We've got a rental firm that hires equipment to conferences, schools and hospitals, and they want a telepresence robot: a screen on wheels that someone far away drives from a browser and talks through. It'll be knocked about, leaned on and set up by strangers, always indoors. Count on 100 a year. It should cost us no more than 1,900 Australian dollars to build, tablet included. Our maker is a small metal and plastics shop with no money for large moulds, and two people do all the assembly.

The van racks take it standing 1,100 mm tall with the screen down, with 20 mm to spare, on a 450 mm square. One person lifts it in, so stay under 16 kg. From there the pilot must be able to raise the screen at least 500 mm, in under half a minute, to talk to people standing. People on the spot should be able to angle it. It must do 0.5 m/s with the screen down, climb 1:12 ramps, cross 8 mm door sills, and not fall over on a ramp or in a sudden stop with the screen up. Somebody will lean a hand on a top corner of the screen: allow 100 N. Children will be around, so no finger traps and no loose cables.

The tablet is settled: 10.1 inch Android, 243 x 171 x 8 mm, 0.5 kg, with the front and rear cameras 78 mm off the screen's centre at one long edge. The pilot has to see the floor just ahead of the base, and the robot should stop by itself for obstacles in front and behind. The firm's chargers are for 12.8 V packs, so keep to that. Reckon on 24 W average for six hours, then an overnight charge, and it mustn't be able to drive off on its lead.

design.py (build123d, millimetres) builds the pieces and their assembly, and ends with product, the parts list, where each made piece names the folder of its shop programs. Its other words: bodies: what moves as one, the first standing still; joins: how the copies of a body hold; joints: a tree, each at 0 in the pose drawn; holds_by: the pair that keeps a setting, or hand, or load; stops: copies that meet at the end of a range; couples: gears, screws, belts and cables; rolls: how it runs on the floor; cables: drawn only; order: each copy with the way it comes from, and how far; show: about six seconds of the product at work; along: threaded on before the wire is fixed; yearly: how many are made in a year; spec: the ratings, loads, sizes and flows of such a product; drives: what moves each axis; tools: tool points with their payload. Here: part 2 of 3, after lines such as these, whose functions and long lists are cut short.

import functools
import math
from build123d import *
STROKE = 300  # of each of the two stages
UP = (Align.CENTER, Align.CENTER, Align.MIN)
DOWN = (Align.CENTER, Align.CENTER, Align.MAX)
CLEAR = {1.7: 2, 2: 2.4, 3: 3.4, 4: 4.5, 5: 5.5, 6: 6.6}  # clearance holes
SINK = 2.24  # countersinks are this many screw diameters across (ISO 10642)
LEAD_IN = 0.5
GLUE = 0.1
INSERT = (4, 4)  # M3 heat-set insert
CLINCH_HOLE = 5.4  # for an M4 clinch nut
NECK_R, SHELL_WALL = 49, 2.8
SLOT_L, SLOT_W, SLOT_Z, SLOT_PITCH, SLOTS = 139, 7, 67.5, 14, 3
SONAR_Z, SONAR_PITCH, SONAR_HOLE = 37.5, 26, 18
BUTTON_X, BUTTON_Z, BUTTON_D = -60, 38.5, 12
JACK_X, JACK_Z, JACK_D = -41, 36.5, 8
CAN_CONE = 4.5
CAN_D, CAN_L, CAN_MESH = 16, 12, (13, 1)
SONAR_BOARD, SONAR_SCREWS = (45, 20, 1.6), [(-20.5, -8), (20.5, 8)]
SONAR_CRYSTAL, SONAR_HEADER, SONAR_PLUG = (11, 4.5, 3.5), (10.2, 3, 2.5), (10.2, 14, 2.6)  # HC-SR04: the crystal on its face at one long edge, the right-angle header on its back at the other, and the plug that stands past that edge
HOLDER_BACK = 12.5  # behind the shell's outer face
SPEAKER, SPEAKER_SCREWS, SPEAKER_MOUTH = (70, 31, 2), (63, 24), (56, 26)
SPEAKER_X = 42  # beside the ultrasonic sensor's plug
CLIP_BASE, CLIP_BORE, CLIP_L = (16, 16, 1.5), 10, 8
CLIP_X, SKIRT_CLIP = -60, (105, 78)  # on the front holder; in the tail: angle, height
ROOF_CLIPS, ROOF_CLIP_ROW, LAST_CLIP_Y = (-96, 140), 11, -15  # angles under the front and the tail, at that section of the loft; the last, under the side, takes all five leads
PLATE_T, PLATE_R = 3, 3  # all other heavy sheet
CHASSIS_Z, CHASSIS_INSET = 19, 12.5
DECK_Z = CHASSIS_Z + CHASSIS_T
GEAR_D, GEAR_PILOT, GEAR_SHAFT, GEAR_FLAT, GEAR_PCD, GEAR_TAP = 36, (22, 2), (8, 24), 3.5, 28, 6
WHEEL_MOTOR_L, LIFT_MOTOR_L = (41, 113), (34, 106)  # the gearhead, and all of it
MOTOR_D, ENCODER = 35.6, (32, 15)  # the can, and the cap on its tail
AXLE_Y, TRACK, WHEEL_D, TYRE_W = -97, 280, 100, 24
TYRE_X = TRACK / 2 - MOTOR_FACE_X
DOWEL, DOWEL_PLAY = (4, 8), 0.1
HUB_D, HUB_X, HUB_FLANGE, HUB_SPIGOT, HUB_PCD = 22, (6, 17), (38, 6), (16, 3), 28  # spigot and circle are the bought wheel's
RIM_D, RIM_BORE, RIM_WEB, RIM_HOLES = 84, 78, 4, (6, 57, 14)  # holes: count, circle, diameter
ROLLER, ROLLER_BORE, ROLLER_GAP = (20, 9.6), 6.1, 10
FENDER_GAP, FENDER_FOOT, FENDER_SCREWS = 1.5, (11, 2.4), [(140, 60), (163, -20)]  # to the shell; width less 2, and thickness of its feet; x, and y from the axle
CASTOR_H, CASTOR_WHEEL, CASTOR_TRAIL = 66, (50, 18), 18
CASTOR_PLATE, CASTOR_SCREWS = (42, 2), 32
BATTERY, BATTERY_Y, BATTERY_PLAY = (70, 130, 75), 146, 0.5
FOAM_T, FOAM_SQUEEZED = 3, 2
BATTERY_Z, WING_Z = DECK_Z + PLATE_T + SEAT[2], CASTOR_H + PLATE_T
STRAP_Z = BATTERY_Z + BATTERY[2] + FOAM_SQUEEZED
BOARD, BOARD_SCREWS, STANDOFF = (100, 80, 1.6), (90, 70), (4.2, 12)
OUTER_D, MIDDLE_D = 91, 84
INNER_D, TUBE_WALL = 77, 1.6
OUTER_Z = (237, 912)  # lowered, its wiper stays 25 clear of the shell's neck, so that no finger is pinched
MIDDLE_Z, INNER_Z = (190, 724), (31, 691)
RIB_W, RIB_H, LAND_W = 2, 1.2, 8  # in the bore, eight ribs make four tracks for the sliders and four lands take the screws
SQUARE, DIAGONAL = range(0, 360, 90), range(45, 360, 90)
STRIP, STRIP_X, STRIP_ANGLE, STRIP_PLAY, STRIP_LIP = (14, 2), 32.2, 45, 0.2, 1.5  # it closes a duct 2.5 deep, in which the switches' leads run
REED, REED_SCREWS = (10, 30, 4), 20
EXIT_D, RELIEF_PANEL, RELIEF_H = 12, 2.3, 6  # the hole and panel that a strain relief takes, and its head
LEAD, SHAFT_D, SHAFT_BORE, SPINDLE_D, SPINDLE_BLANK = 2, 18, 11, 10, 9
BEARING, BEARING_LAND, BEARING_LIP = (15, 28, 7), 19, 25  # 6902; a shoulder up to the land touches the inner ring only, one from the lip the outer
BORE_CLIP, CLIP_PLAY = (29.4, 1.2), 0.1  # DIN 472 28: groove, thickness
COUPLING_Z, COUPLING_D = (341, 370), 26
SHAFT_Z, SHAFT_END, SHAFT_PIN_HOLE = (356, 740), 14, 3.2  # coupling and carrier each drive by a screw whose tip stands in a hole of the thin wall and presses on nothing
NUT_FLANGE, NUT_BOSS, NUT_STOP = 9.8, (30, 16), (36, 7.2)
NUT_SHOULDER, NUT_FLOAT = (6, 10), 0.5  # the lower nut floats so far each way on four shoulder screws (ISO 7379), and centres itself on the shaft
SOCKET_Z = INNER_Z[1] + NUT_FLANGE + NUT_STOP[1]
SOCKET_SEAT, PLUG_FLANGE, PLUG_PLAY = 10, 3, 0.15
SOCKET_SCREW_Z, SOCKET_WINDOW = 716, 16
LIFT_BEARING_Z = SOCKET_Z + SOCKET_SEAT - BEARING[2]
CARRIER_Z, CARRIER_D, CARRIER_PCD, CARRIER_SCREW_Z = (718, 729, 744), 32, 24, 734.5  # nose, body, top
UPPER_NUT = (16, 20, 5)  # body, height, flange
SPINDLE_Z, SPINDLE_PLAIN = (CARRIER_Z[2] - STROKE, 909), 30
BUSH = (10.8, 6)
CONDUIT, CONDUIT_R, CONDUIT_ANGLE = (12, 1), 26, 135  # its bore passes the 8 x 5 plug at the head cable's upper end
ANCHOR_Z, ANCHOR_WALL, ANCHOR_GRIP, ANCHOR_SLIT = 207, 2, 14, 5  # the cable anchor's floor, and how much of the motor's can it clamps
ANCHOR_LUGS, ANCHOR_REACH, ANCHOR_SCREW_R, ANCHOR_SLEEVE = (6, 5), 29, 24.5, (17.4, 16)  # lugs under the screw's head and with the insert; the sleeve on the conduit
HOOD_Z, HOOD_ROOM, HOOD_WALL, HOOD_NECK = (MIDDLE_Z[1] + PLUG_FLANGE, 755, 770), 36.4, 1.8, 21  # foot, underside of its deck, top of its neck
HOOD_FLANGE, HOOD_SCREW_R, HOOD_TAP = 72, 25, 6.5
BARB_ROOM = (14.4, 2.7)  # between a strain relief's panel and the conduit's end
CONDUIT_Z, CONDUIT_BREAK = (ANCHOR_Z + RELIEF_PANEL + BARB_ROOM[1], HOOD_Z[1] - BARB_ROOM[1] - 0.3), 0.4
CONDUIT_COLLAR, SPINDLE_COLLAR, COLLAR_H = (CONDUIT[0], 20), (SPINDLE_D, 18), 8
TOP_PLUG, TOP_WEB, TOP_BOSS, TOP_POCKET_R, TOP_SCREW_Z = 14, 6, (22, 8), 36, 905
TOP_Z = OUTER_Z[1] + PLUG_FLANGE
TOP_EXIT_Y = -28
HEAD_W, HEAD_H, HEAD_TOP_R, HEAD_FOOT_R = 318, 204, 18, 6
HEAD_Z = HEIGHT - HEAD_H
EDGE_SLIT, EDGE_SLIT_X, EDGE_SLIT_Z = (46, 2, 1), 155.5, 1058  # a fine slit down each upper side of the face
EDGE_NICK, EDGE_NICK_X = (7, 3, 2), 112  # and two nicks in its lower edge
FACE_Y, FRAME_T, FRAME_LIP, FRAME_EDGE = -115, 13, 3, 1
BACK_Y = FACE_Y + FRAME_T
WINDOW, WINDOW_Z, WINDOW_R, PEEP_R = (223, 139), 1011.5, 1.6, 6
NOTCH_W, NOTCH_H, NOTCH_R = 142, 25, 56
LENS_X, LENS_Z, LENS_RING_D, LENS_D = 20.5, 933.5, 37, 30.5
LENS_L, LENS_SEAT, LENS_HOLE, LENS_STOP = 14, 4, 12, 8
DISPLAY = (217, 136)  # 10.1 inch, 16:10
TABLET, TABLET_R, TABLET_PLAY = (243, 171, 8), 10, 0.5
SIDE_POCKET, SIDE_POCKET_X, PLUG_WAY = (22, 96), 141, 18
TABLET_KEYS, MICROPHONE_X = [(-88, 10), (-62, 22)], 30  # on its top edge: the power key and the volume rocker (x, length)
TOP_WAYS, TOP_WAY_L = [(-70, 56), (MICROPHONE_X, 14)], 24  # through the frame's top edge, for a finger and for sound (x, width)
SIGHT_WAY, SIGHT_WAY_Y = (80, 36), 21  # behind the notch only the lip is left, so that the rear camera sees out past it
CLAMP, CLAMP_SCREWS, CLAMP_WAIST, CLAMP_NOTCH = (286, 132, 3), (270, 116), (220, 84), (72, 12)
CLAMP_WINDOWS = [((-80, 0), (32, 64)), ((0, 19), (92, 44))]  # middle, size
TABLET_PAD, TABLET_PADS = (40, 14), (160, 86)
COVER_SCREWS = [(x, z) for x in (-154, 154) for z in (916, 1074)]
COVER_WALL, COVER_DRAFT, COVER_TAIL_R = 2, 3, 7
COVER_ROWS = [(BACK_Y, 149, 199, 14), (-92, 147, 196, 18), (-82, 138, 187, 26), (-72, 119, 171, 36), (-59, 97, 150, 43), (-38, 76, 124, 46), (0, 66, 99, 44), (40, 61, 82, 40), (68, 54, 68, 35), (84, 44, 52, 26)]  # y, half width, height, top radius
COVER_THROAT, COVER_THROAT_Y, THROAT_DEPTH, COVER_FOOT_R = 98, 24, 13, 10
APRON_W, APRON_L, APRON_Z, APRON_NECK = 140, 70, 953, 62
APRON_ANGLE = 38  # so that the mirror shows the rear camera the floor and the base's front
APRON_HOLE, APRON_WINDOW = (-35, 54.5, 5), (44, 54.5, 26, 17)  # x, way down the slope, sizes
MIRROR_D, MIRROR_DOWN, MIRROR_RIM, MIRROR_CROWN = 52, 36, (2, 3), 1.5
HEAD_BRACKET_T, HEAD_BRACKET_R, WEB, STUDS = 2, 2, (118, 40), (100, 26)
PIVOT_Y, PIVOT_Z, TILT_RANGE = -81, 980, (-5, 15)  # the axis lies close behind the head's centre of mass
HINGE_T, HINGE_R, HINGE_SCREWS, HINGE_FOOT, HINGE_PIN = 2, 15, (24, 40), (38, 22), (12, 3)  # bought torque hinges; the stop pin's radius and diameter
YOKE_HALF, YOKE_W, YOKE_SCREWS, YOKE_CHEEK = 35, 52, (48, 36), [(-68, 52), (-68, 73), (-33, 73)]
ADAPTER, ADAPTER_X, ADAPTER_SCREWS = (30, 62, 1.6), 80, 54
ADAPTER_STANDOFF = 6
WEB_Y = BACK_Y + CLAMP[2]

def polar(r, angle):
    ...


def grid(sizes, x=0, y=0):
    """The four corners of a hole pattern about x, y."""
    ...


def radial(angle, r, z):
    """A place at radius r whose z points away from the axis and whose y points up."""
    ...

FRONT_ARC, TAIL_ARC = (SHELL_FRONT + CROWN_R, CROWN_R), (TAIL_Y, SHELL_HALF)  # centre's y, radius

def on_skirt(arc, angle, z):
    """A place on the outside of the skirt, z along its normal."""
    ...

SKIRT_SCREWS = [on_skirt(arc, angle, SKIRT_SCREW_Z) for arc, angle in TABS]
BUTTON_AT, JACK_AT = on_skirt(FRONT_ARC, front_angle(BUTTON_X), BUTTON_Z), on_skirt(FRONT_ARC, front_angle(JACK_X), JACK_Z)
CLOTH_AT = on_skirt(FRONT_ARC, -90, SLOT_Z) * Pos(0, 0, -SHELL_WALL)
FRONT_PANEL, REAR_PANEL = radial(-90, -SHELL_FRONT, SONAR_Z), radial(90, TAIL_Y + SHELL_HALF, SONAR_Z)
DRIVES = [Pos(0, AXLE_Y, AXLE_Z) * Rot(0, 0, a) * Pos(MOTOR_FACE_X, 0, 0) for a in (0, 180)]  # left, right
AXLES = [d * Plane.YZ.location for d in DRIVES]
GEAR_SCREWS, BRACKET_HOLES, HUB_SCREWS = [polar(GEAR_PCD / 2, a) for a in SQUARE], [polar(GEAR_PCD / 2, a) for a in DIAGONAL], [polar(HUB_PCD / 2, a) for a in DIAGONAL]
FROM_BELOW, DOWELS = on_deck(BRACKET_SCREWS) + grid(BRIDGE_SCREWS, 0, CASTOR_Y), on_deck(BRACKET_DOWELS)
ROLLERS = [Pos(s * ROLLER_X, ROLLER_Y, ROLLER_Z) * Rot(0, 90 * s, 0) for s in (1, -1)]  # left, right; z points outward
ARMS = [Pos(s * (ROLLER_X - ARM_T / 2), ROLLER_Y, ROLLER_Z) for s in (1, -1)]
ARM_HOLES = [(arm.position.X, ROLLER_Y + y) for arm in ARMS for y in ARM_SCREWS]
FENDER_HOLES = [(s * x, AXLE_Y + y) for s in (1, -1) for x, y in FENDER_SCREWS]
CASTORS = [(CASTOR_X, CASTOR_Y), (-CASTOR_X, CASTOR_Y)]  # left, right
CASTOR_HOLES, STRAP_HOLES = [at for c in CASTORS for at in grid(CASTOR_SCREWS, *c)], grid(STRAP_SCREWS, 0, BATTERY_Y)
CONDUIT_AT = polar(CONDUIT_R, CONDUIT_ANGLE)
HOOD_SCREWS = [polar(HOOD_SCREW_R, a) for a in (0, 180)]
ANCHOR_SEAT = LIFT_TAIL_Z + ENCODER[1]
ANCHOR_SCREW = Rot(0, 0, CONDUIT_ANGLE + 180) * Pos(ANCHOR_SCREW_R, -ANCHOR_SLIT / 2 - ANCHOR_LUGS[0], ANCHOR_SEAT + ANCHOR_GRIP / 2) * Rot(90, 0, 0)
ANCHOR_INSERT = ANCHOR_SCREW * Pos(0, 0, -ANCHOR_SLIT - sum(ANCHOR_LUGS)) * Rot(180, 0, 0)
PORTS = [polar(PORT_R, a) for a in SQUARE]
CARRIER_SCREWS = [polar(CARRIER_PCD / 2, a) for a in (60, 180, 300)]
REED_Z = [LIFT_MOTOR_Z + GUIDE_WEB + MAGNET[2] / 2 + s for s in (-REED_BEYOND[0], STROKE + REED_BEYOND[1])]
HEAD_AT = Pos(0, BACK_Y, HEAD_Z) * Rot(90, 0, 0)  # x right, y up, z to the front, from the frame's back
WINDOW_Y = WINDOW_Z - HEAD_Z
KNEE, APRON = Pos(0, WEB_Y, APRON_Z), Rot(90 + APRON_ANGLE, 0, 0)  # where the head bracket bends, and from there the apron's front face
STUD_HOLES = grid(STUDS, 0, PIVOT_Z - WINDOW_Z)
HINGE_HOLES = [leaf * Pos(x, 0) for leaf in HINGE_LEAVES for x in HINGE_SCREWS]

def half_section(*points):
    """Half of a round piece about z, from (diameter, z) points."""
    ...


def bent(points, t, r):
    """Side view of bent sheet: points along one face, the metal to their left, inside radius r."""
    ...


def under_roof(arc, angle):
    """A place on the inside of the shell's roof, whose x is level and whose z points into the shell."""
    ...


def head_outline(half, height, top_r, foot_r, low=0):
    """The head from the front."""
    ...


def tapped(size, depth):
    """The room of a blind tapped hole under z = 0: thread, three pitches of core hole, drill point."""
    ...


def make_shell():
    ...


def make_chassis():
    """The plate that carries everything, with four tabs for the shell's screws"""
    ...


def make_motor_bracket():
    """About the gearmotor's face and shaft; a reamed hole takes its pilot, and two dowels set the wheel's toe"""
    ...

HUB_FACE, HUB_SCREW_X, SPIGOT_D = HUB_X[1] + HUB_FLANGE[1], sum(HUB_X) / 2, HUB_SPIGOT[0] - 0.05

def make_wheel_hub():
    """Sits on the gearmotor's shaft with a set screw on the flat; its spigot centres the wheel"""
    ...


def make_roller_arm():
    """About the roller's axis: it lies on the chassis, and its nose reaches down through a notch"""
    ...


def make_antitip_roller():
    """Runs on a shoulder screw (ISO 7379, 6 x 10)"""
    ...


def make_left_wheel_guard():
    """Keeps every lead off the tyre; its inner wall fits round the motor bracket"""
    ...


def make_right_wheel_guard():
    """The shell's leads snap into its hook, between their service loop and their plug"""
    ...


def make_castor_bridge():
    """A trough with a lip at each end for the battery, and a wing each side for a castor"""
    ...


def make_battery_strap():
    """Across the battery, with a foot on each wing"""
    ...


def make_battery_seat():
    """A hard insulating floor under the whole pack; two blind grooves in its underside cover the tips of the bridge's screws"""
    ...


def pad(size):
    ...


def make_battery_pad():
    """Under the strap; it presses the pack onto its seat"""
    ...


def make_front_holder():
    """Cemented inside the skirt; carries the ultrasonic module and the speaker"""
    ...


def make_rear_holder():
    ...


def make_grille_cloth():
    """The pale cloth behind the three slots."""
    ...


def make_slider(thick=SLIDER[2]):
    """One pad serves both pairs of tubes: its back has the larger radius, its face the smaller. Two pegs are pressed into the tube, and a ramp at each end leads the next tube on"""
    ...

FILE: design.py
def make_cable_anchor():
    """A slit cup that is clamped on the lift motor's tail and closes the conduit's foot. Two strain reliefs in its floor take the pull of both lower coils; the motor's lead goes in by the slit"""
    outside, top, floor = MOTOR_D + 2 * ANCHOR_WALL, ANCHOR_SEAT + ANCHOR_GRIP, ANCHOR_Z + RELIEF_PANEL
    with BuildPart() as p:
        with Locations((0, 0, ANCHOR_Z)):
            Cylinder(outside / 2, top - ANCHOR_Z, align=UP)
            with Locations(CONDUIT_AT):
                Cylinder(ANCHOR_SLEEVE[0] / 2, ANCHOR_SLEEVE[1], align=UP)
        with Locations(Rot(0, 0, CONDUIT_ANGLE + 180) * Pos(0, -ANCHOR_SLIT / 2 - ANCHOR_LUGS[0], ANCHOR_SEAT)):
            Box(ANCHOR_REACH, ANCHOR_SLIT + sum(ANCHOR_LUGS), ANCHOR_GRIP, align=Align.MIN)
        revolve(half_section((0, floor), (ENCODER[0] + 1, floor), (ENCODER[0] + 1, ANCHOR_SEAT), (MOTOR_D, ANCHOR_SEAT), (MOTOR_D, top - LEAD_IN), (MOTOR_D + 2 * LEAD_IN, top), (0, top)), Axis.Z, mode=Mode.SUBTRACT)
        add(Pos(*CONDUIT_AT) * stepped((BARB_ROOM[0], floor, CONDUIT_Z[0]), (CONDUIT[0] + 0.4, CONDUIT_Z[0], top)), mode=Mode.SUBTRACT)
        with Locations((0, 0, ANCHOR_Z), (*CONDUIT_AT, ANCHOR_Z)):
            Hole(EXIT_D / 2, RELIEF_PANEL)
        with Locations(Rot(0, 0, CONDUIT_ANGLE + 180)):
            Box(ANCHOR_REACH, ANCHOR_SLIT, top, align=(Align.MIN, Align.CENTER, Align.MIN), mode=Mode.SUBTRACT)
        with Locations(ANCHOR_SCREW):
            Hole(CLEAR[3] / 2, ANCHOR_LUGS[0])
        with Locations(ANCHOR_INSERT):
            Hole(INSERT[0] / 2, ANCHOR_LUGS[1])
    return p.part


COUPLING_L, COUPLING_STEP = COUPLING_Z[1] - COUPLING_Z[0], SHAFT_Z[0] - COUPLING_Z[0]
COUPLING_SCREWS = (COUPLING_STEP / 2, (COUPLING_STEP + COUPLING_L) / 2)
COUPLING_OUTSIDE = [(COUPLING_D - 2 * LEAD_IN, COUPLING_L), (COUPLING_D, COUPLING_L - LEAD_IN), (COUPLING_D, 0)]
COUPLING_INSIDE = [(BEARING[0] + 2 * LEAD_IN, COUPLING_L), (BEARING[0], COUPLING_L - LEAD_IN), (BEARING[0], COUPLING_STEP - 0.2), (GEAR_SHAFT[0], COUPLING_STEP - 0.2), (GEAR_SHAFT[0], LEAD_IN), (GEAR_SHAFT[0] + 2 * LEAD_IN, 0)]


def make_coupling():
    with BuildPart() as p:
        revolve(half_section(*COUPLING_OUTSIDE, *COUPLING_INSIDE[::-1]), Axis.Z)
        with Locations(radial(0, COUPLING_D / 2, COUPLING_SCREWS[0])):
            Hole(4 / 2, COUPLING_D / 2)
        with Locations(radial(0, COUPLING_D / 2, COUPLING_SCREWS[1])):
            CounterSinkHole(3 / 2, SINK * 3 / 2, COUPLING_D / 2, 90)
    return p.part


SHAFT_L, SHAFT_SHOULDER, JOURNAL_D = SHAFT_Z[1] - SHAFT_Z[0], LIFT_BEARING_Z - SHAFT_Z[0], BEARING[0] - 0.01
SHAFT_PINS = (COUPLING_Z[0] + COUPLING_SCREWS[1] - SHAFT_Z[0], CARRIER_SCREW_Z - SHAFT_Z[0])


def make_hollow_shaft():
    """Threaded between its two journals; the spindle runs inside it"""
    with BuildPart() as p:
        revolve(half_section((SHAFT_BORE, 0), (JOURNAL_D - 2 * LEAD_IN, 0), (JOURNAL_D, LEAD_IN), (JOURNAL_D, SHAFT_END), (SHAFT_D, SHAFT_END), (SHAFT_D, SHAFT_SHOULDER), (JOURNAL_D, SHAFT_SHOULDER),
                             (JOURNAL_D, SHAFT_L - LEAD_IN), (JOURNAL_D - 2 * LEAD_IN, SHAFT_L), (SHAFT_BORE, SHAFT_L)), Axis.Z)
        with Locations(*[radial(0, JOURNAL_D / 2, z) for z in SHAFT_PINS]):
            Hole(SHAFT_PIN_HOLE / 2, JOURNAL_D / 2)
    return p.part


NUT_TOP = NUT_FLANGE + NUT_STOP[1]
NUT_HOLES = (NUT_SHOULDER[0] + 2 * NUT_FLOAT, CONDUIT[0] + 3 * NUT_FLOAT)  # for the shoulder screws, and for the conduit


def make_lower_nut():
    """Closes the inner tube; its upper boss is the middle stage's lower stop"""
    with BuildPart() as p:
        revolve(half_section((SHAFT_D, -NUT_BOSS[1]), (NUT_BOSS[0], -NUT_BOSS[1]), (NUT_BOSS[0], 0), (INNER_D, 0), (INNER_D, NUT_FLANGE), (NUT_STOP[0], NUT_FLANGE), (NUT_STOP[0], NUT_TOP), (SHAFT_D, NUT_TOP)), Axis.Z)
        with Locations(*PORTS):
            Hole(NUT_HOLES[0] / 2)
        with Locations(CONDUIT_AT):
            Hole(NUT_HOLES[1] / 2)
    return p.part


plug_d = lambda tube: tube - 2 * (TUBE_WALL + RIB_H + PLUG_PLAY)
SOCKET_PLUG, PLUG_TAP = MIDDLE_Z[1] - SOCKET_Z, 8.5
SOCKET_H = SOCKET_PLUG + PLUG_FLANGE
SOCKET_OUTSIDE = [(plug_d(MIDDLE_D) - 2, 0), (plug_d(MIDDLE_D), 1), (plug_d(MIDDLE_D), SOCKET_PLUG), (MIDDLE_D, SOCKET_PLUG), (MIDDLE_D, SOCKET_H)]
SOCKET_INSIDE = [(BEARING[1] + 0.6, 0), (BEARING[1], 0.3), (BEARING[1], SOCKET_SEAT), (BEARING_LIP, SOCKET_SEAT), (BEARING_LIP, SOCKET_H)]
SOCKET_WINDOWS = [polar(CONDUIT_R, a) for a in DIAGONAL if a != CONDUIT_ANGLE]


def make_bearing_socket():
    """Closes the middle tube and carries the hollow shaft's bearing"""
    with BuildPart() as p:
        revolve(half_section(*SOCKET_OUTSIDE, *SOCKET_INSIDE[::-1]), Axis.Z)
        with Locations((0, 0, SOCKET_SEAT - BEARING[2])):
            Cylinder(BORE_CLIP[0] / 2, BORE_CLIP[1] + CLIP_PLAY, align=DOWN, mode=Mode.SUBTRACT)
        with Locations(*[(*at, SOCKET_H) for at in HOOD_SCREWS]):
            add(tapped(3, HOOD_TAP), mode=Mode.SUBTRACT)
        with Locations(*SOCKET_WINDOWS):
            Hole(SOCKET_WINDOW / 2)
        with Locations(CONDUIT_AT):
            Hole(CONDUIT[0] / 2 + 0.05)
        with Locations(*[radial(a, plug_d(MIDDLE_D) / 2, SOCKET_SCREW_Z - SOCKET_Z) for a in SQUARE]):
            add(tapped(3, PLUG_TAP), mode=Mode.SUBTRACT)
        with Locations(radial(CONDUIT_ANGLE, MIDDLE_D / 2, SOCKET_SCREW_Z - SOCKET_Z)):
            Hole(3 / 2, MIDDLE_D / 2 - CONDUIT_R)
    return p.part


CARRIER_NOSE, CARRIER_L, CARRIER_BORE_L, CARRIER_TAP = CARRIER_Z[1] - CARRIER_Z[0], CARRIER_Z[2] - CARRIER_Z[0], SHAFT_Z[1] - CARRIER_Z[0] + 0.5, 6.5
CARRIER_OUTSIDE = [(BEARING_LAND, 0), (BEARING_LAND, CARRIER_NOSE), (CARRIER_D - 2 * LEAD_IN, CARRIER_NOSE), (CARRIER_D, CARRIER_NOSE + LEAD_IN), (CARRIER_D, CARRIER_L)]
CARRIER_INSIDE = [(BEARING[0] + 0.6, 0), (BEARING[0], 0.3), (BEARING[0], CARRIER_BORE_L), (SHAFT_BORE, CARRIER_BORE_L), (SHAFT_BORE, CARRIER_L)]


def make_nut_carrier():
    """Holds the bearing on the hollow shaft and turns the upper nut with it"""
    with BuildPart() as p:
        revolve(half_section(*CARRIER_OUTSIDE, *CARRIER_INSIDE[::-1]), Axis.Z)
        with Locations(*[(*at, CARRIER_L) for at in CARRIER_SCREWS]):
            add(tapped(3, CARRIER_TAP), mode=Mode.SUBTRACT)
        with Locations(radial(0, CARRIER_D / 2, CARRIER_SCREW_Z - CARRIER_Z[0])):
            CounterSinkHole(3 / 2, SINK * 3 / 2, CARRIER_D / 2, 90)
    return p.part


UPPER_NUT_OUTSIDE = [(UPPER_NUT[0] - 2 * LEAD_IN, UPPER_NUT[1]), (UPPER_NUT[0], UPPER_NUT[1] - LEAD_IN), (UPPER_NUT[0], UPPER_NUT[2]), (CARRIER_D, UPPER_NUT[2]), (CARRIER_D, 0)]


def make_upper_nut():
    with BuildPart() as p:
        revolve(half_section(*UPPER_NUT_OUTSIDE, (SPINDLE_D, 0), (SPINDLE_D, UPPER_NUT[1])), Axis.Z)
        with Locations(*CARRIER_SCREWS):
            Hole(CLEAR[3] / 2)
    return p.part


def hood_plan(wall):
    """Round the nut carrier, with a lobe round the conduit."""
    with BuildSketch() as s:
        Circle(HOOD_ROOM / 2 + wall)
        SlotCenterPoint((CONDUIT_AT[0] / 2, CONDUIT_AT[1] / 2), CONDUIT_AT, BARB_ROOM[0] + 2 * wall)
    return s.sketch


def make_nut_hood():
    """Stands on the bearing socket and shuts the turning carrier, nut and screws off from the upper coil. A strain relief in its deck grips the head's cable over the conduit's mouth"""
    deck, top = (z - HOOD_Z[0] for z in HOOD_Z[1:])
    with BuildPart() as p:
        Cylinder(HOOD_FLANGE / 2, RELIEF_PANEL, align=UP)
        Cylinder(HOOD_NECK / 2 + HOOD_WALL, top, align=UP)
        extrude(hood_plan(HOOD_WALL), deck + RELIEF_PANEL)
        extrude(hood_plan(0), deck, mode=Mode.SUBTRACT)
        Hole(HOOD_NECK / 2)
        with Locations(CONDUIT_AT):
            Hole(EXIT_D / 2)
        with Locations(*HOOD_SCREWS):
            Hole(CLEAR[3] / 2)
    return p.part


SPINDLE_L, SPINDLE_TAP, SPINDLE_FLAT, FLAT_L = SPINDLE_Z[1] - SPINDLE_Z[0], 8, 4, 6
BOSS_SCREW_Z = OUTER_Z[1] - TOP_PLUG - TOP_BOSS[1] / 2


def make_spindle():
    """Thread-rolled; it hangs from the top plate and doesn't turn"""
    with BuildPart() as p:
        Cylinder(SPINDLE_BLANK / 2, SPINDLE_L, align=UP)
        Cylinder(SPINDLE_D / 2, SPINDLE_L - SPINDLE_PLAIN, align=UP)
        with Locations(Pos(0, 0, SPINDLE_L), Rot(180, 0, 0)):
            add(tapped(4, SPINDLE_TAP), mode=Mode.SUBTRACT)
        with Locations(radial(0, SPINDLE_FLAT, BOSS_SCREW_Z - SPINDLE_Z[0])):
            Box(SPINDLE_D, FLAT_L, 2, align=UP, mode=Mode.SUBTRACT)
    return p.part


def make_spindle_bush():
    """Steadies the spindle's end in the hollow shaft, and is the outer stage's upper stop"""
    with BuildPart() as p:
        add(ring(BUSH[0], CLEAR[4], BUSH[1]))
        chamfer(p.edges().group_by(Axis.Z)[0].sort_by(SortBy.LENGTH)[-1], LEAD_IN)
    return p.part


def make_conduit():
    """Ties the motor guide to the middle tube and sheathes the head's cable from the anchor to the hood; both mouths are deburred"""
    with BuildPart() as p:
        add(ring(CONDUIT[0], CONDUIT[0] - 2 * CONDUIT[1], CONDUIT_Z[1] - CONDUIT_Z[0]))
        chamfer(p.edges().filter_by(GeomType.CIRCLE).group_by(SortBy.RADIUS)[0], CONDUIT_BREAK)
    return p.part


TOP_FLOOR, TOP_BOSS_END = PLUG_FLANGE - TOP_WEB, -TOP_PLUG - TOP_BOSS[1]
TOP_OUTSIDE = [(TOP_BOSS[0] - 2 * LEAD_IN, TOP_BOSS_END), (TOP_BOSS[0], TOP_BOSS_END + LEAD_IN), (TOP_BOSS[0], -TOP_PLUG), (plug_d(OUTER_D) - 2, -TOP_PLUG), (plug_d(OUTER_D), 1 - TOP_PLUG), (plug_d(OUTER_D), 0), (OUTER_D, 0), (OUTER_D, PLUG_FLANGE)]
TOP_BORE = SPINDLE_BLANK + 0.1


def make_top_plate():
    with BuildPart() as p:
        revolve(half_section(*TOP_OUTSIDE, (CLEAR[4], PLUG_FLANGE), (CLEAR[4], TOP_FLOOR), (TOP_BORE, TOP_FLOOR), (TOP_BORE, TOP_BOSS_END)), Axis.Z)
        with BuildSketch(Plane.XY.offset(-TOP_PLUG)):
            Circle(TOP_POCKET_R)
            Circle(TOP_BOSS[0] / 2, mode=Mode.SUBTRACT)
        extrude(amount=TOP_PLUG + TOP_FLOOR, mode=Mode.SUBTRACT)
        with Locations(*grid(YOKE_SCREWS)):
            Hole(4 / 2, TOP_WEB)
        with Locations((0, TOP_EXIT_Y)):
            Hole(EXIT_D / 2, TOP_WEB)
        with Locations(*[radial(a, OUTER_D / 2, TOP_SCREW_Z - OUTER_Z[1]) for a in SQUARE]):
            Hole(3 / 2, OUTER_D / 2 - TOP_POCKET_R + 1)
        with Locations(radial(0, TOP_BOSS[0] / 2, BOSS_SCREW_Z - OUTER_Z[1])):
            Hole(4 / 2, TOP_BOSS[0] / 2)
    return p.part


# ---------------------------------------------------------------- head
def make_yoke():
    """Stands on the top plate; its cheeks reach forward and up to the hinges"""
    root = 2 * PLATE_T + PLATE_R + 2
    with BuildPart() as p:
        extrude(Plane.XZ * bent([(-YOKE_HALF, root), (-YOKE_HALF, 0), (YOKE_HALF, 0), (YOKE_HALF, root)], PLATE_T, PLATE_R + 1), YOKE_W / 2, both=True)
        with BuildSketch() as cheek:
            Polygon((YOKE_W / 2, root), *YOKE_CHEEK[::-1], (-YOKE_W / 2, root), align=None)
            fillet([v for v in cheek.vertices() if v.Y > root + 1], 6)
        for x in (YOKE_HALF - PLATE_T, -YOKE_HALF):
            extrude(Plane.YZ.offset(x) * cheek.sketch, PLATE_T, dir=(1, 0, 0))
        Hole(10 / 2)
        with Locations((0, TOP_EXIT_Y)):
            Hole(EXIT_D / 2 + 4)
        with Locations(*grid(YOKE_SCREWS)):
            Hole(CLEAR[4] / 2)
        with Locations((0, 0, -TOP_Z)), Locations(*HINGE_HOLES):
            Hole(CLINCH_HOLE / 2, PLATE_T)
    return p.part


def make_head_bracket():
    """About its bend: a web between clamp plate and hinges, and the grey apron that shows in the head's notch."""
    t, r, middle = HEAD_BRACKET_T, HEAD_BRACKET_R, PIVOT_Z - APRON_Z
    toe = (APRON * Pos(0, -6)).position
    with BuildPart() as p:
        with BuildSketch(Plane.XZ):
            with Locations((0, middle)):
                RectangleRounded(*WEB, 5)
            with Locations(*grid(STUDS, 0, middle)):
                Circle(CLEAR[4] / 2, mode=Mode.SUBTRACT)
        extrude(amount=-t)
        extrude(Plane.YZ * bent([(0, middle), (0, 0), (toe.Y, toe.Z)], t, r), APRON_NECK / 2, both=True)
        with BuildSketch(Plane(APRON)) as s:
            side = [(APRON_NECK / 2, -6), (APRON_W / 2, -34), (APRON_W / 2, -APRON_L)]
            Polygon(*[(-x, y) for x, y in side], *side[::-1], align=None)
            fillet(s.vertices().group_by(Axis.Y)[0], 3)
            with Locations((APRON_HOLE[0], -APRON_HOLE[1])):
                Circle(APRON_HOLE[2] / 2, mode=Mode.SUBTRACT)
            with Locations((APRON_WINDOW[0], -APRON_WINDOW[1])):
                RectangleRounded(*APRON_WINDOW[2:], 1, mode=Mode.SUBTRACT)
        extrude(amount=-t)
    return p.part


def frame_outline():
    """The head with the bell-shaped notch in its lower edge."""
    both = (NOTCH_W**2 / 4 + NOTCH_H**2) / (2 * NOTCH_H)
    turn_x, turn_y = NOTCH_W / 2 * NOTCH_R / both, NOTCH_H * (1 - NOTCH_R / both)
    with BuildSketch() as s:
        with BuildLine():
            crown = ThreePointArc((turn_x, turn_y), (0, NOTCH_H), (-turn_x, turn_y))
            TangentArc(crown @ 1, (-NOTCH_W / 2, 0), tangent=crown % 1)
            TangentArc(crown @ 0, (NOTCH_W / 2, 0), tangent=-(crown % 0))
            Polyline((NOTCH_W / 2, 0), (HEAD_W / 2, 0), (HEAD_W / 2, HEAD_H), (-HEAD_W / 2, HEAD_H), (-HEAD_W / 2, 0), (-NOTCH_W / 2, 0))
        make_face()
        fillet(s.vertices().group_by(Axis.Y)[-1], HEAD_TOP_R)
        fillet([v for v in s.vertices() if abs(v.X) > HEAD_W / 2 - 1 and v.Y < 1], HEAD_FOOT_R)
    return s.sketch


def window_outline():
    """The window, with the half-round notch for the tablet's light sensor."""
    with BuildSketch() as s:
        with Locations((0, WINDOW_Y)):
            Rectangle(*WINDOW)
        fillet([v for v in s.vertices() if v.X > 0 or v.Y < WINDOW_Y], WINDOW_R)
        with Locations((PEEP_R - WINDOW[0] / 2, WINDOW_Y + WINDOW[1] / 2)):
            Circle(PEEP_R)
    return s.sketch


def frame_pockets():
    """The tablet's bed, and a pocket each side for its plugs."""
    with BuildSketch() as s:
        with Locations((0, WINDOW_Y)):
            RectangleRounded(TABLET[0] + 2 * TABLET_PLAY, TABLET[1] + 2 * TABLET_PLAY, TABLET_R + TABLET_PLAY)
            with GridLocations(2 * SIDE_POCKET_X, 0, 2, 1):
                RectangleRounded(*SIDE_POCKET, 7)
            Rectangle(2 * SIDE_POCKET_X, PLUG_WAY)
    return s.sketch


def frame_ways():
    """The ways from the bed to the outside: to the tablet's keys and microphone, and for its rear camera's sight."""
    with BuildSketch() as s:
        for at, size in (*(((x, HEAD_H), (width, TOP_WAY_L)) for x, width in TOP_WAYS), ((0, SIGHT_WAY_Y), SIGHT_WAY)):
            with Locations(at):
                RectangleRounded(*size, 6.5)
    return s.sketch


FRAME_INSERTS = [*grid(CLAMP_SCREWS, 0, WINDOW_Y), *((x, z - HEAD_Z) for x, z in COVER_SCREWS)]
INSERT_HOLE = INSERT[1] + 2
SLITS, NICKS = [(s * EDGE_SLIT_X, EDGE_SLIT_Z - HEAD_Z) for s in (-1, 1)], [(s * EDGE_NICK_X, 0) for s in (-1, 1)]


def make_head_frame():
    with BuildPart() as p:
        extrude(frame_outline(), FRAME_T)
        chamfer(p.edges().group_by(Axis.Z)[-1], FRAME_EDGE)
        extrude(window_outline(), FRAME_T, mode=Mode.SUBTRACT)
        for (length, width, depth), spots, turn in ((EDGE_SLIT, SLITS, 90), (EDGE_NICK, NICKS, 0)):
            with BuildSketch(Plane.XY.offset(FRAME_T)):
                with Locations(*spots):
                    SlotOverall(length, width, rotation=turn)
            extrude(amount=-depth, mode=Mode.SUBTRACT)
        extrude(frame_pockets(), FRAME_T - FRAME_LIP, mode=Mode.SUBTRACT)
        extrude(frame_ways(), FRAME_T - FRAME_LIP, mode=Mode.SUBTRACT)
        with Locations((LENS_X, LENS_Z - HEAD_Z)):
            Hole(LENS_HOLE / 2)
        with Locations(*FRAME_INSERTS):
            Hole(INSERT[0] / 2, INSERT_HOLE)
    return p.part


def make_clamp_plate():
    """Presses the tablet into the frame through foam pads"""
    with BuildPart() as p:
        with BuildSketch() as s:
            Rectangle(*CLAMP[:2])
            with GridLocations(CLAMP[0], 0, 2, 1):
                Rectangle(CLAMP[0] - CLAMP_WAIST[0], CLAMP_WAIST[1], mode=Mode.SUBTRACT)
            with Locations((0, -CLAMP[1] / 2)):
                Rectangle(CLAMP_NOTCH[0], 2 * CLAMP_NOTCH[1], mode=Mode.SUBTRACT)
            fillet(s.vertices(), 5)
            for at, size in CLAMP_WINDOWS:
                with Locations(at):
                    RectangleRounded(*size, 8, mode=Mode.SUBTRACT)
            for d, spots in ((CLEAR[3] + 0.4, grid(CLAMP_SCREWS)), (4, STUD_HOLES), (STANDOFF[0], [(ADAPTER_X, s * ADAPTER_SCREWS / 2) for s in (-1, 1)])):
                with Locations(*spots):
                    Circle(d / 2, mode=Mode.SUBTRACT)
        extrude(amount=-CLAMP[2])
    return p.part


def make_tablet_pad():
    return pad(TABLET_PAD)


def cover_body(wall=0, below=0):
    """The rear cover's hump as a solid, or the room inside it at that wall, carried on past its rim"""
    def size(column, y):
        """That column of the rows at y, and its slope."""
        curve = Edge.make_spline([Vector(row[0], row[column]) for row in COVER_ROWS], parameters=[row[0] for row in COVER_ROWS])
        at = curve.param_at_point(curve.find_intersection_points(Axis((y, 0, 0), (0, 1, 0)))[0])
        return (curve @ at).Y, (curve % at).Y / (curve % at).X

    sections, rise, bulge = [], math.tan(math.radians(COVER_DRAFT)), math.sqrt(2) - 1
    for y in [BACK_Y - below, *(y + step for y, *_ in COVER_ROWS[1:-1] for step in (-3, 2)), COVER_ROWS[-1][0] - wall]:
        (half, side), (high, top), (r, growth) = (size(k, max(y, BACK_Y)) for k in (1, 2, 3))
        inset = lambda slope: wall * math.hypot(1, slope)
        corner = lambda a, b, change: ((inset(a) + inset(b)) / math.sqrt(2) - inset((a + b) / math.sqrt(2) - change * bulge)) / bulge  # how much less its radius is inside
        outline = head_outline(half - inset(side), high - inset(top), r - corner(side, top, growth), COVER_FOOT_R - corner(side, -rise, 0), (y - BACK_Y) * rise + wall)
        sections.append(Plane.XY.offset(BACK_Y - y) * outline)
    with BuildPart() as p:
        loft(sections)
        fillet(p.faces().sort_by(Axis.Z)[0].edges(), COVER_TAIL_R - wall)
    return p.part


APRON_REACH = round(APRON_L * math.sin(math.radians(APRON_ANGLE))) + 7


def cover_throat():
    """The opening in the cover's underside, for column and apron"""
    with BuildSketch() as s:
        with Locations((0, BACK_Y - COVER_THROAT_Y)):
            Circle(COVER_THROAT / 2)
            Rectangle(COVER_THROAT, COVER_THROAT_Y - BACK_Y, align=(Align.CENTER, Align.MIN))
        RectangleRounded(APRON_W + 4, 2 * APRON_REACH, 6)
    return s.sketch


def make_rear_cover():
    """Lies on the frame with a flange and flows into a hump over the column's top"""
    with BuildPart() as p:
        extrude(head_outline(HEAD_W / 2, HEAD_H, HEAD_TOP_R, HEAD_FOOT_R), -COVER_WALL)
        add(cover_body())
        add(cover_body(COVER_WALL, 1), mode=Mode.SUBTRACT)
        extrude(Plane.XZ.offset(1) * cover_throat(), -THROAT_DEPTH - 1, mode=Mode.SUBTRACT)
        with Locations(*[(x, z - HEAD_Z) for x, z in COVER_SCREWS]):
            Hole(CLEAR[3] / 2)
    return p.part


LENS_STUB, LENS_BORE = FRAME_LIP - 0.2, LENS_D + GLUE
LENS_RING_OUTSIDE = [(LENS_HOLE - GLUE, -LENS_STUB), (LENS_HOLE - GLUE, 0), (22, 0), (LENS_RING_D, 7.5), (LENS_RING_D, LENS_L - LEAD_IN), (LENS_RING_D - 2 * LEAD_IN, LENS_L)]
LENS_RING_INSIDE = [(LENS_BORE, LENS_L), (LENS_BORE, LENS_L - LENS_SEAT), (LENS_D - 3, LENS_L - LENS_SEAT), (LENS_STOP, 1.5), (LENS_STOP, -LENS_STUB)]


def make_lens_ring():
    with BuildPart() as p:
        revolve(half_section(*LENS_RING_OUTSIDE, *LENS_RING_INSIDE), Axis.Z)
    return p.part


# ---------------------------------------------------------------- bought parts
def ring(d, bore, high):
    with BuildPart() as p:
        Cylinder(d / 2, high, align=UP)
        Hole(bore / 2)
    return p.part


@functools.cache
def screw(kind, d, length):
    """Cap, button, countersunk, pan-head, tapping and set screws; the shank points to -z."""
    wide, high = {"cap": (1.5 * d + 1, d), "button": (10.5 if d == 6 else 1.9 * d, 0.55 * d), "sunk": (SINK * d, 0), "pan": (2 * d, 0.8 * d), "tapping": (1.9 * d, 0.83 * d), "set": (d, 0)}[kind]
    top = {"cap": [(d, 0), (wide, 0), (wide, 0.9 * high), (wide - 0.2 * d, high)], "button": [(d, 0), (wide, 0), (wide, 0.15 * high), (0.8 * wide, 0.62 * high), (0.45 * wide, high)],
           "sunk": [(d, (d - wide) / 2), (wide, 0)], "set": [(d, 0)]}.get(kind, [(d, 0), (wide, 0), (wide, 0.55 * high), (0.65 * wide, high)])
    with BuildPart() as p:
        revolve(half_section((0, -length), (0.78 * d, -length), (d, 0.12 * d - length), *top, (0, high)), Axis.Z)
        with BuildSketch(Plane.XY.offset(high)):
            RegularPolygon({"cap": 0.4, "set": 0.25}.get(kind, 0.32) * d, 6, major_radius=False)
        extrude(amount=-0.42 * d, mode=Mode.SUBTRACT)
    return p.part


def nut(d, flats, high, collar=0):
    with BuildPart() as p:
        with BuildSketch():
            RegularPolygon(flats / 2, 6, major_radius=False)
        extrude(amount=high)
        Cylinder(flats / 2 - 0.3, high + collar, align=UP)
        Hole(d / 2)
    return p.part


def clip(d, bore, t, gap):
    with BuildPart() as p:
        add(ring(d, bore, t))
        Box(d, gap, t, align=(Align.MIN, Align.CENTER, Align.MIN), mode=Mode.SUBTRACT)
    return p.part


def stepped(*steps, bore=0):
    """Cylinders along z from (diameter, from, to)."""
    with BuildPart() as p:
        for d, a, b in steps:
            with Locations((0, 0, a)):
                Cylinder(d / 2, b - a, align=UP)
        if bore:
            Hole(bore / 2)
    return p.part

def gearmotor(head, length):
    with BuildPart() as p:
        add(stepped((GEAR_D, -head, 0), (MOTOR_D, ENCODER[1] - length, -head), (ENCODER[0], -length, ENCODER[1] - length), (GEAR_PILOT[0] - 0.04, 0, GEAR_PILOT[1])))
        Hole(GEAR_SHAFT[0] / 2 + 0.02, 14)
        with Locations(*GEAR_SCREWS):
            Hole(3 / 2, GEAR_TAP)
    return p.part


def make_motor_shaft():
    with BuildPart() as p:
        add(stepped((GEAR_SHAFT[0] - 0.02, -14, GEAR_SHAFT[1])))
        with Locations((GEAR_FLAT, 0, 6)):
            Box(GEAR_SHAFT[0], GEAR_SHAFT[0], GEAR_SHAFT[1], align=(Align.MIN, Align.CENTER, Align.MIN), mode=Mode.SUBTRACT)
    return p.part


def make_rim():
    """Dished, so that the tyre runs close to the gearmotor's bearings."""
    with BuildPart() as p:
        with Locations((0, 0, TYRE_X - TYRE_W / 2)):
            add(ring(RIM_D, RIM_BORE, TYRE_W))
        with BuildSketch(Plane.XY.offset(HUB_FACE)):
            Circle((RIM_D + RIM_BORE) / 4)
            Circle(HUB_SPIGOT[0] / 2, mode=Mode.SUBTRACT)
            with Locations(*HUB_SCREWS):
                Circle(CLEAR[4] / 2, mode=Mode.SUBTRACT)
            with PolarLocations(RIM_HOLES[1] / 2, RIM_HOLES[0]):
                Circle(RIM_HOLES[2] / 2, mode=Mode.SUBTRACT)
        extrude(amount=RIM_WEB)
    return p.part


def make_tyre():
    with BuildPart() as p:
        with BuildSketch(Plane.XZ) as s:
            with BuildLine():
                tread = ThreePointArc((WHEEL_D / 2 - 2, -TYRE_W / 2), (WHEEL_D / 2, 0), (WHEEL_D / 2 - 2, TYRE_W / 2))
                Polyline(tread @ 1, (RIM_D / 2, TYRE_W / 2), (RIM_D / 2, -TYRE_W / 2), tread @ 0)
            make_face()
            fillet(s.vertices().group_by(Axis.X)[-1], 4)
        revolve(axis=Axis.Z)
    return p.part


def make_dowel():
    with BuildPart() as p:
        Cylinder(DOWEL[0] / 2, DOWEL[1], align=UP)
        chamfer(p.edges().filter_by(GeomType.CIRCLE), 0.4)
    return p.part


def make_castor_plate():
    with BuildPart() as p:
        with BuildSketch(Plane.XY.offset(CASTOR_H)):
            RectangleRounded(CASTOR_PLATE[0], CASTOR_PLATE[0], 4)
            with Locations(*grid(CASTOR_SCREWS)):
                Circle(CLEAR[4] / 2, mode=Mode.SUBTRACT)
        extrude(amount=-CASTOR_PLATE[1])
        add(stepped((30, CASTOR_H - 5, CASTOR_H - 2), (8, CASTOR_H - 12, CASTOR_H - 5), (14, CASTOR_H - 13.6, CASTOR_H - 11.6)))
    return p.part


def make_castor_fork():
    axle, half = CASTOR_WHEEL[0] / 2, CASTOR_WHEEL[1] / 2 + 0.3
    with BuildPart() as p:
        add(stepped((30, CASTOR_H - 11.5, CASTOR_H - 5.05), bore=8.1))
        with BuildSketch(Plane.YZ.offset(half), Plane.YZ.offset(-half - 2)):
            Polygon((CASTOR_TRAIL - 5, axle - 3), (CASTOR_TRAIL + 5.8, axle), (10, CASTOR_H - 11), (-10, CASTOR_H - 11), align=None)
            with Locations((CASTOR_TRAIL, axle)):
                Circle(6)
        extrude(amount=2)
        with Locations(Pos(0, CASTOR_TRAIL, axle) * Rot(0, 90, 0)):
            Cylinder(2.5, 2 * half + 6)
    return p.part


def make_castor_wheel():
    with BuildPart() as p:
        Cylinder(CASTOR_WHEEL[0] / 2, CASTOR_WHEEL[1])
        fillet(p.edges().filter_by(GeomType.CIRCLE), 4)
        Hole(2.55)
    return p.part


def make_battery():
    with BuildPart() as p:
        Box(*BATTERY, align=UP)
        fillet(p.edges(), 4)
    return p.part


SONAR_PLUG_AT = Pos(0, SONAR_BOARD[1] / 2, -SONAR_BOARD[2] - SONAR_HEADER[2] - SONAR_PLUG[2] / 2)


def make_sonar():
    """With its crystal, its header's solder tails, and its lead's plug on the header."""
    edge = SONAR_BOARD[1] / 2
    with BuildPart() as p:
        with BuildSketch():
            Rectangle(*SONAR_BOARD[:2])
            with Locations(*SONAR_SCREWS):
                Circle(CLEAR[1.7] / 2, mode=Mode.SUBTRACT)
        extrude(amount=-SONAR_BOARD[2])
        with Locations((-11, 0, -SONAR_BOARD[2]), (11, 0, -SONAR_BOARD[2])):
            Box(9, 6, 1.6, align=DOWN)
        with BuildSketch():
            with Locations((0, SONAR_CRYSTAL[1] / 2 + 0.5 - edge)):
                SlotOverall(*SONAR_CRYSTAL[:2])
        extrude(amount=SONAR_CRYSTAL[2])
        with Locations((0, edge - SONAR_HEADER[1] / 2)):
            with GridLocations(2.54, 0, 4, 1):
                Cylinder(0.9, 2, align=UP)
            with Locations((0, 0, -SONAR_BOARD[2])):
                Box(*SONAR_HEADER[:2], SONAR_HEADER[2] + SONAR_PLUG[2], align=DOWN)
        with Locations(SONAR_PLUG_AT):
            Box(*SONAR_PLUG, align=(Align.CENTER, Align.MIN, Align.CENTER))
    return p.part


def make_transducer():
    with BuildPart() as p:
        revolve(half_section((0, 0), (CAN_D, 0), (CAN_D, CAN_L), (CAN_MESH[0], CAN_L), (CAN_MESH[0], CAN_L - CAN_MESH[1]), (0, CAN_L - CAN_MESH[1])), Axis.Z)
    return p.part


def make_mesh():
    with BuildPart() as p:
        add(dome(CAN_MESH[0], 0.3, 0.4))
        Hole(CAN_CONE / 2)
    return p.part


def make_cone():
    with BuildPart() as p:
        revolve(half_section((0, 0), (CAN_CONE, 0), (CAN_CONE, 0.8), (1, 0.3), (0, 0.3)), Axis.Z)
    return p.part


def make_speaker():
    with BuildPart() as p:
        with BuildSketch():
            RectangleRounded(*SPEAKER[:2], 3)
            with Locations(*grid(SPEAKER_SCREWS)):
                Circle(CLEAR[3] / 2, mode=Mode.SUBTRACT)
        extrude(amount=-SPEAKER[2])
        with BuildSketch(Plane.XY.offset(-SPEAKER[2])):
            SlotOverall(*SPEAKER_MOUTH)
        extrude(amount=-7, taper=30)
        add(stepped((22, -16, -7)))
        with BuildSketch():
            SlotOverall(SPEAKER_MOUTH[0] - 4, SPEAKER_MOUTH[1] - 4)
        extrude(amount=-5, taper=45, mode=Mode.SUBTRACT)
    return p.part


def make_button():
    with BuildPart() as p:
        revolve(half_section((0, -20), (10, -20), (10, -13), (BUTTON_D, -13), (BUTTON_D, 0), (14, 0), (14, 0.8), (12.6, 1.6), (10.4, 1.6), (10.4, 1.2), (10, 1.2), (9.6, 2.2), (0, 2.6)), Axis.Z)
    return p.part


def make_jack():
    with BuildPart() as p:
        add(stepped((6.5, -13, -8), (JACK_D, -8, 0), (10, 0, 2)))
        with Locations((0, 0, 2)):
            Hole(5.7 / 2, 9)
        add(stepped((2, -7.5, 0.5)))
    return p.part


def make_reed():
    with BuildPart() as p:
        with BuildSketch():
            RectangleRounded(*REED[:2], 1.5)
            with GridLocations(0, REED_SCREWS, 1, 2):
                Circle(CLEAR[2] / 2, mode=Mode.SUBTRACT)
        extrude(amount=REED[2])
    return p.part


def collar(bore, d):
    with BuildPart() as p:
        add(ring(d, bore + 0.04, COLLAR_H))
        with Locations(radial(0, d / 2, COLLAR_H / 2)):
            Hole(4 / 2, d / 2)
    return p.part


def grommet(panel, bore, hole=EXIT_D):
    """A strain relief as it sits, closed on its cable."""
    return stepped((1.12 * hole, -panel - 1.5, -panel), (hole, -panel, 0), (hole + 4, 0, RELIEF_H), bore=bore)


CLIP_EYE = Pos(0, 0, CLIP_BASE[2] + 0.5 + CLIP_BORE / 2) * Rot(0, 90, 0)


def make_cable_clip():
    with BuildPart() as p:
        Box(*CLIP_BASE, align=UP)
        with Locations(CLIP_EYE * Pos(0, 0, -CLIP_L / 2)):
            add(ring(CLIP_BORE + 2.4, CLIP_BORE, CLIP_L))
    return p.part


def make_tablet():
    with BuildPart() as p:
        with BuildSketch():
            RectangleRounded(*TABLET[:2], TABLET_R)
        extrude(amount=TABLET[2])
        fillet(p.edges().group_by(Axis.Z)[0], 3)
        with Locations((0, 0, TABLET[2])):
            Box(*DISPLAY, 0.1, align=DOWN, mode=Mode.SUBTRACT)
        with Locations((LENS_X, LENS_Z - WINDOW_Z, TABLET[2]), (0, LENS_Z - WINDOW_Z, 0)):
            Hole(2.5, 0.4)
        top = Plane((0, TABLET[1] / 2, TABLET[2] - 3), x_dir=(1, 0, 0), z_dir=(0, 1, 0))
        with BuildSketch(top):
            for x, length in TABLET_KEYS:
                with Locations((x, 0)):
                    SlotOverall(length, 2.4)
        extrude(amount=0.8)
        with Locations(top.location * Pos(MICROPHONE_X, 0)):
            Hole(0.6, 2)
    return p.part


def dome(d, edge, crown):
    with BuildPart() as p:
        with BuildSketch(Plane.XZ):
            with BuildLine():
                Polyline((0, edge + crown), (0, 0), (d / 2, 0), (d / 2, edge))
                TangentArc((0, edge + crown), (d / 2, edge), tangent=(1, 0))
            make_face()
        revolve(axis=Axis.Z)
    return p.part


def make_mirror_rim():
    with BuildPart() as p:
        Cylinder(MIRROR_D / 2, MIRROR_RIM[1], align=UP)
        with Locations((0, 0, MIRROR_RIM[1])):
            Hole(MIRROR_D / 2 - MIRROR_RIM[0], MIRROR_RIM[1] - 1)
    return p.part


def make_adapter():
    with BuildPart() as p:
        with BuildSketch():
            RectangleRounded(*ADAPTER[:2], 2)
            with GridLocations(0, ADAPTER_SCREWS, 1, 2):
                Circle(3.2 / 2, mode=Mode.SUBTRACT)
        extrude(amount=ADAPTER[2])
        with Locations((0, 0, ADAPTER[2])):
            Box(ADAPTER[0] - 4, 36, 7, align=UP)
    return p.part


def make_shoulder_screw():
    with BuildPart() as p:
        add(stepped((5, -NUT_SHOULDER[1] - 9.5, -NUT_SHOULDER[1]), (NUT_SHOULDER[0] - 0.02, -NUT_SHOULDER[1], 0), (10, 0, 4.5)))
        with BuildSketch(Plane.XY.offset(4.5)):
            RegularPolygon(1.5, 6, major_radius=False)
        extrude(amount=-2.5, mode=Mode.SUBTRACT)
    return p.part


HINGE_GAP, HINGE_REACH = HINGE_T + 0.5, PIVOT_Y - WEB_Y - HEAD_BRACKET_T  # where the moving leaf begins; from the axis to its foot


def make_hinge_leaf():
    """A torque hinge's fixed half, with the spindle, its pack of friction discs and the stop pin."""
    with BuildPart() as p:
        with BuildSketch():
            Circle(HINGE_R)
            with Locations((HINGE_SCREWS[1] / 2, 0)):
                SlotCenterToCenter(HINGE_SCREWS[1], 14)
            with Locations(*[(x, 0) for x in HINGE_SCREWS]):
                Circle(CLEAR[4] / 2, mode=Mode.SUBTRACT)
        extrude(amount=HINGE_T)
        add(stepped((14, HINGE_T, HINGE_GAP), (6, HINGE_GAP, HINGE_GAP + HINGE_T), (14, HINGE_GAP + HINGE_T, 8), (10, 8, 11)))
        with Locations((HINGE_PIN[0], 0)):
            Cylinder(HINGE_PIN[1] / 2, HINGE_GAP + HINGE_T, align=UP)
    return p.part


def make_hinge_foot():
    """Its moving half; the ends of the curved slot stop the tilt."""
    half, play = HINGE_FOOT[0] / 2, 0.1
    swing = TILT_RANGE[1] - TILT_RANGE[0] - 2 * math.degrees(play / HINGE_PIN[0])
    with BuildPart() as p:
        with BuildSketch(Plane.XY.offset(HINGE_GAP)):
            Circle(HINGE_REACH)
            Polygon((-HINGE_REACH, -half), (-HINGE_REACH + 2 * HINGE_T, -half), (0, -HINGE_REACH), (0, HINGE_REACH), (-HINGE_REACH + 2 * HINGE_T, half), (-HINGE_REACH, half), align=None)
            Circle(6 / 2 + 0.02, mode=Mode.SUBTRACT)
            with BuildLine(mode=Mode.PRIVATE) as way:
                CenterArc((0, 0), HINGE_PIN[0], -swing / 2, swing)
            SlotArc(way.edge(), HINGE_PIN[1] + 2 * play, mode=Mode.SUBTRACT)
        extrude(amount=HINGE_T)
        with BuildSketch(Plane.YZ.offset(-HINGE_REACH)) as s:
            Polygon((-half, HINGE_GAP), (half, HINGE_GAP), (half, HINGE_FOOT[1]), (-half, HINGE_FOOT[1]), align=None)
            fillet(s.vertices().group_by(Axis.Y)[-1], 4)
            with Locations((0, STUDS[0] / 2 - YOKE_HALF)), GridLocations(STUDS[1], 0, 2, 1):
                Circle(CLEAR[4] / 2, mode=Mode.SUBTRACT)
        extrude(amount=HINGE_T)
    return p.part


# ---------------------------------------------------------------- assembly
FLIP = Rot(180, 0, 0)
PANELS = [p * Pos(0, 0, -HOLDER_BACK) for p in (FRONT_PANEL, REAR_PANEL)]
CANS = [p * Pos(s * SONAR_PITCH / 2, 0) for p in PANELS for s in (-1, 1)]
SPEAKER_AT = PANELS[0] * Pos(SPEAKER_X, SLOT_Z - SONAR_Z)
ON_TAPE = Pos(0, 0, 0.15)  # a clip's foam tape takes up the shell's curve
CLIPS = [PANELS[0] * Pos(CLIP_X, SLOT_Z - SONAR_Z) * FLIP, under_roof(FRONT_ARC, ROOF_CLIPS[0]) * ON_TAPE * Rot(0, 0, 90),
         on_skirt(TAIL_ARC, *SKIRT_CLIP) * Pos(0, 0, -SHELL_WALL) * FLIP * ON_TAPE, under_roof(TAIL_ARC, ROOF_CLIPS[1]) * ON_TAPE]
SIDE_ROOF = under_roof(TAIL_ARC, 180)
CLIPS.append(Pos(0, LAST_CLIP_Y - SIDE_ROOF.position.Y) * SIDE_ROOF * ON_TAPE * Rot(0, 0, 90))
STAGE_RELIEFS = [Pos(0, 0, ANCHOR_Z) * FLIP, Pos(*CONDUIT_AT, ANCHOR_Z) * FLIP, Pos(*CONDUIT_AT, HOOD_Z[1] + RELIEF_PANEL)]
STRIP_AT = radial(STRIP_ANGLE, STRIP_X, INNER_Z[0]) * Pos(0, 0.3)
REEDS = [radial(STRIP_ANGLE, STRIP_X, z + 0.3) * Rot(0, 180, 0) for z in REED_Z]
COLLARS = [Pos(*CONDUIT_AT, INNER_Z[1] - STROKE - COLLAR_H) * Rot(0, 0, CONDUIT_ANGLE - 90), Pos(0, 0, CARRIER_Z[2] + UPPER_NUT[1])]
SCREEN = HEAD_AT * Pos(0, WINDOW_Y)
MIRROR_AT = KNEE * APRON * Pos(0, -MIRROR_DOWN)
LENS_AT = HEAD_AT * Pos(LENS_X, LENS_Z - HEAD_Z, FRAME_T)
ADAPTER_AT = SCREEN * Pos(ADAPTER_X, 0, -ADAPTER_STANDOFF) * FLIP

if __name__ == "__main__":
    button_m4, button_m3, grub = screw("button", 4, 8), screw("button", 3, 6), screw("set", 4, 6)
    clinch_nut, dowel, cable_clip, roller_arm, roller = stepped((CLINCH_HOLE, -0.9, 0), (7.9, 0, 2), bore=4), make_dowel(), make_cable_clip(), make_roller_arm(), make_antitip_roller()
    bracket, hub, rim, tyre, wheel_motor, shaft = make_motor_bracket(), make_wheel_hub(), make_rim(), make_tyre(), gearmotor(*WHEEL_MOTOR_L), make_motor_shaft()
    castor_plate, castor_fork, castor_wheel = make_castor_plate(), make_castor_fork(), make_castor_wheel()
    sonar, transducer, mesh, cone, reed, slider, tablet_pad = make_sonar(), make_transducer(), make_mesh(), make_cone(), make_reed(), make_slider(), make_tablet_pad()
    standoff, adapter_standoff, insert, stud = ring(STANDOFF[0], 3, STANDOFF[1]), ring(STANDOFF[0], 3, ADAPTER_STANDOFF), stepped((INSERT[0], -INSERT[1], 0), bore=3), stepped((4, 0, 15))
    relief, shoulder_screw, hinge_leaf, hinge_foot, stud_nut = grommet(RELIEF_PANEL, 4.5), make_shoulder_screw(), make_hinge_leaf(), make_hinge_foot(), nut(4, 7, 3.2, 1.8)
    assembly = Compound(children=[
        Location() * make_chassis(),  # Chassis-1
        Location() * make_shell(),  # Shell-1
        *[s * button_m4 for s in SKIRT_SCREWS],  # Skirt screw
        CLOTH_AT * make_grille_cloth(),  # Grille cloth-1
        FRONT_PANEL * make_front_holder(),  # Front holder-1
        REAR_PANEL * make_rear_holder(),  # Rear holder-1
        *[p * sonar for p in PANELS],  # Ultrasonic sensor
        *[c * transducer for c in CANS],  # Ultrasonic transducer
        *[c * Pos(0, 0, CAN_L - CAN_MESH[1]) * mesh for c in CANS],  # Transducer mesh
        *[c * Pos(0, 0, CAN_L - CAN_MESH[1]) * cone for c in CANS],  # Transducer cone
        *[p * Pos(x, y, -SONAR_BOARD[2]) * FLIP * screw("tapping", 1.7, 6) for p in PANELS for x, y in SONAR_SCREWS],  # Sensor screw
        SPEAKER_AT * make_speaker(),  # Speaker-1
        *[SPEAKER_AT * Pos(x, y) * FLIP * insert for x, y in grid(SPEAKER_SCREWS)],  # Speaker insert
        *[SPEAKER_AT * Pos(x, y, -SPEAKER[2]) * FLIP * button_m3 for x, y in grid(SPEAKER_SCREWS)],  # Speaker screw
        BUTTON_AT * make_button(),  # Power button-1
        BUTTON_AT * Pos(0, 0, -SHELL_WALL - 0.03) * FLIP * nut(BUTTON_D, 15, 2.5),  # Button nut-1
        JACK_AT * make_jack(),  # Charging socket-1
        JACK_AT * Pos(0, 0, -SHELL_WALL - 0.02) * FLIP * nut(JACK_D, 11, 2),  # Socket nut-1
        *[c * cable_clip for c in CLIPS],  # Cable clip
        *[Pos(x, y, CHASSIS_Z) * dowel for x, y in DOWELS],  # Dowel
        *[d * bracket for d in DRIVES],  # Motor bracket
        *[a * Rot(0, 0, DIAGONAL[0]) * wheel_motor for a in AXLES],  # Wheel motor
        *[a * Rot(0, 0, 90) * shaft for a in AXLES],  # Wheel motor shaft
        *[a * Pos(x, y, PLATE_T) * screw("button", 3, 8) for a in AXLES for x, y in BRACKET_HOLES],  # Wheel motor screw
        *[a * Rot(0, 0, 90) * hub for a in AXLES],  # Wheel hub
        *[a * radial(90, GEAR_FLAT + 6, HUB_SCREW_X) * grub for a in AXLES],  # Hub set screw
        *[a * rim for a in AXLES],  # Rim
        *[a * Pos(0, 0, TYRE_X) * tyre for a in AXLES],  # Tyre
        *[a * Pos(x, y, HUB_FACE + RIM_WEB) * screw("button", 4, 10) for a in AXLES for x, y in HUB_SCREWS],  # Wheel screw
        *[Pos(x, y, CHASSIS_Z) * FLIP * button_m4 for x, y in FROM_BELOW],  # Chassis screw
        *[a * roller_arm for a in ARMS],  # Roller arm
        *[r * Pos(0, 0, (NUT_SHOULDER[1] - ROLLER[1]) / 2) * roller for r in ROLLERS],  # Antitip roller
        *[r * Pos(0, 0, NUT_SHOULDER[1]) * shoulder_screw for r in ROLLERS],  # Roller screw
        *[Pos(x, y, CHASSIS_Z) * FLIP * screw("button", 4, 10) for x, y in ARM_HOLES],  # Arm screw
        Location() * make_left_wheel_guard(),  # Left wheel guard-1
        Location() * make_right_wheel_guard(),  # Right wheel guard-1
        *[Pos(x, y, DECK_Z + FENDER_FOOT[1]) * button_m3 for x, y in FENDER_HOLES],  # Wheel guard screw
        Location() * make_castor_bridge(),  # Castor bridge-1
        *[Pos(*c) * castor_plate for c in CASTORS],  # Castor plate
        *[Pos(*c) * castor_fork for c in CASTORS],  # Castor fork
        *[Pos(*c) * Pos(0, CASTOR_TRAIL, CASTOR_WHEEL[0] / 2) * Rot(0, 90, 0) * castor_wheel for c in CASTORS],  # Castor wheel
        *[Pos(x, y, CASTOR_H - CASTOR_PLATE[1]) * FLIP * button_m4 for x, y in CASTOR_HOLES],  # Castor screw
        *[Pos(x, y, WING_Z) * clinch_nut for x, y in CASTOR_HOLES],  # Castor nut
        Pos(0, BATTERY_Y, DECK_Z + PLATE_T) * make_battery_seat(),  # Battery seat-1
        Pos(0, BATTERY_Y, STRAP_Z - FOAM_T) * make_battery_pad(),  # Battery pad-1
        Pos(0, BATTERY_Y, BATTERY_Z) * make_battery(),  # Battery-1
        Pos(0, BATTERY_Y, WING_Z) * make_battery_strap(),  # Battery strap-1
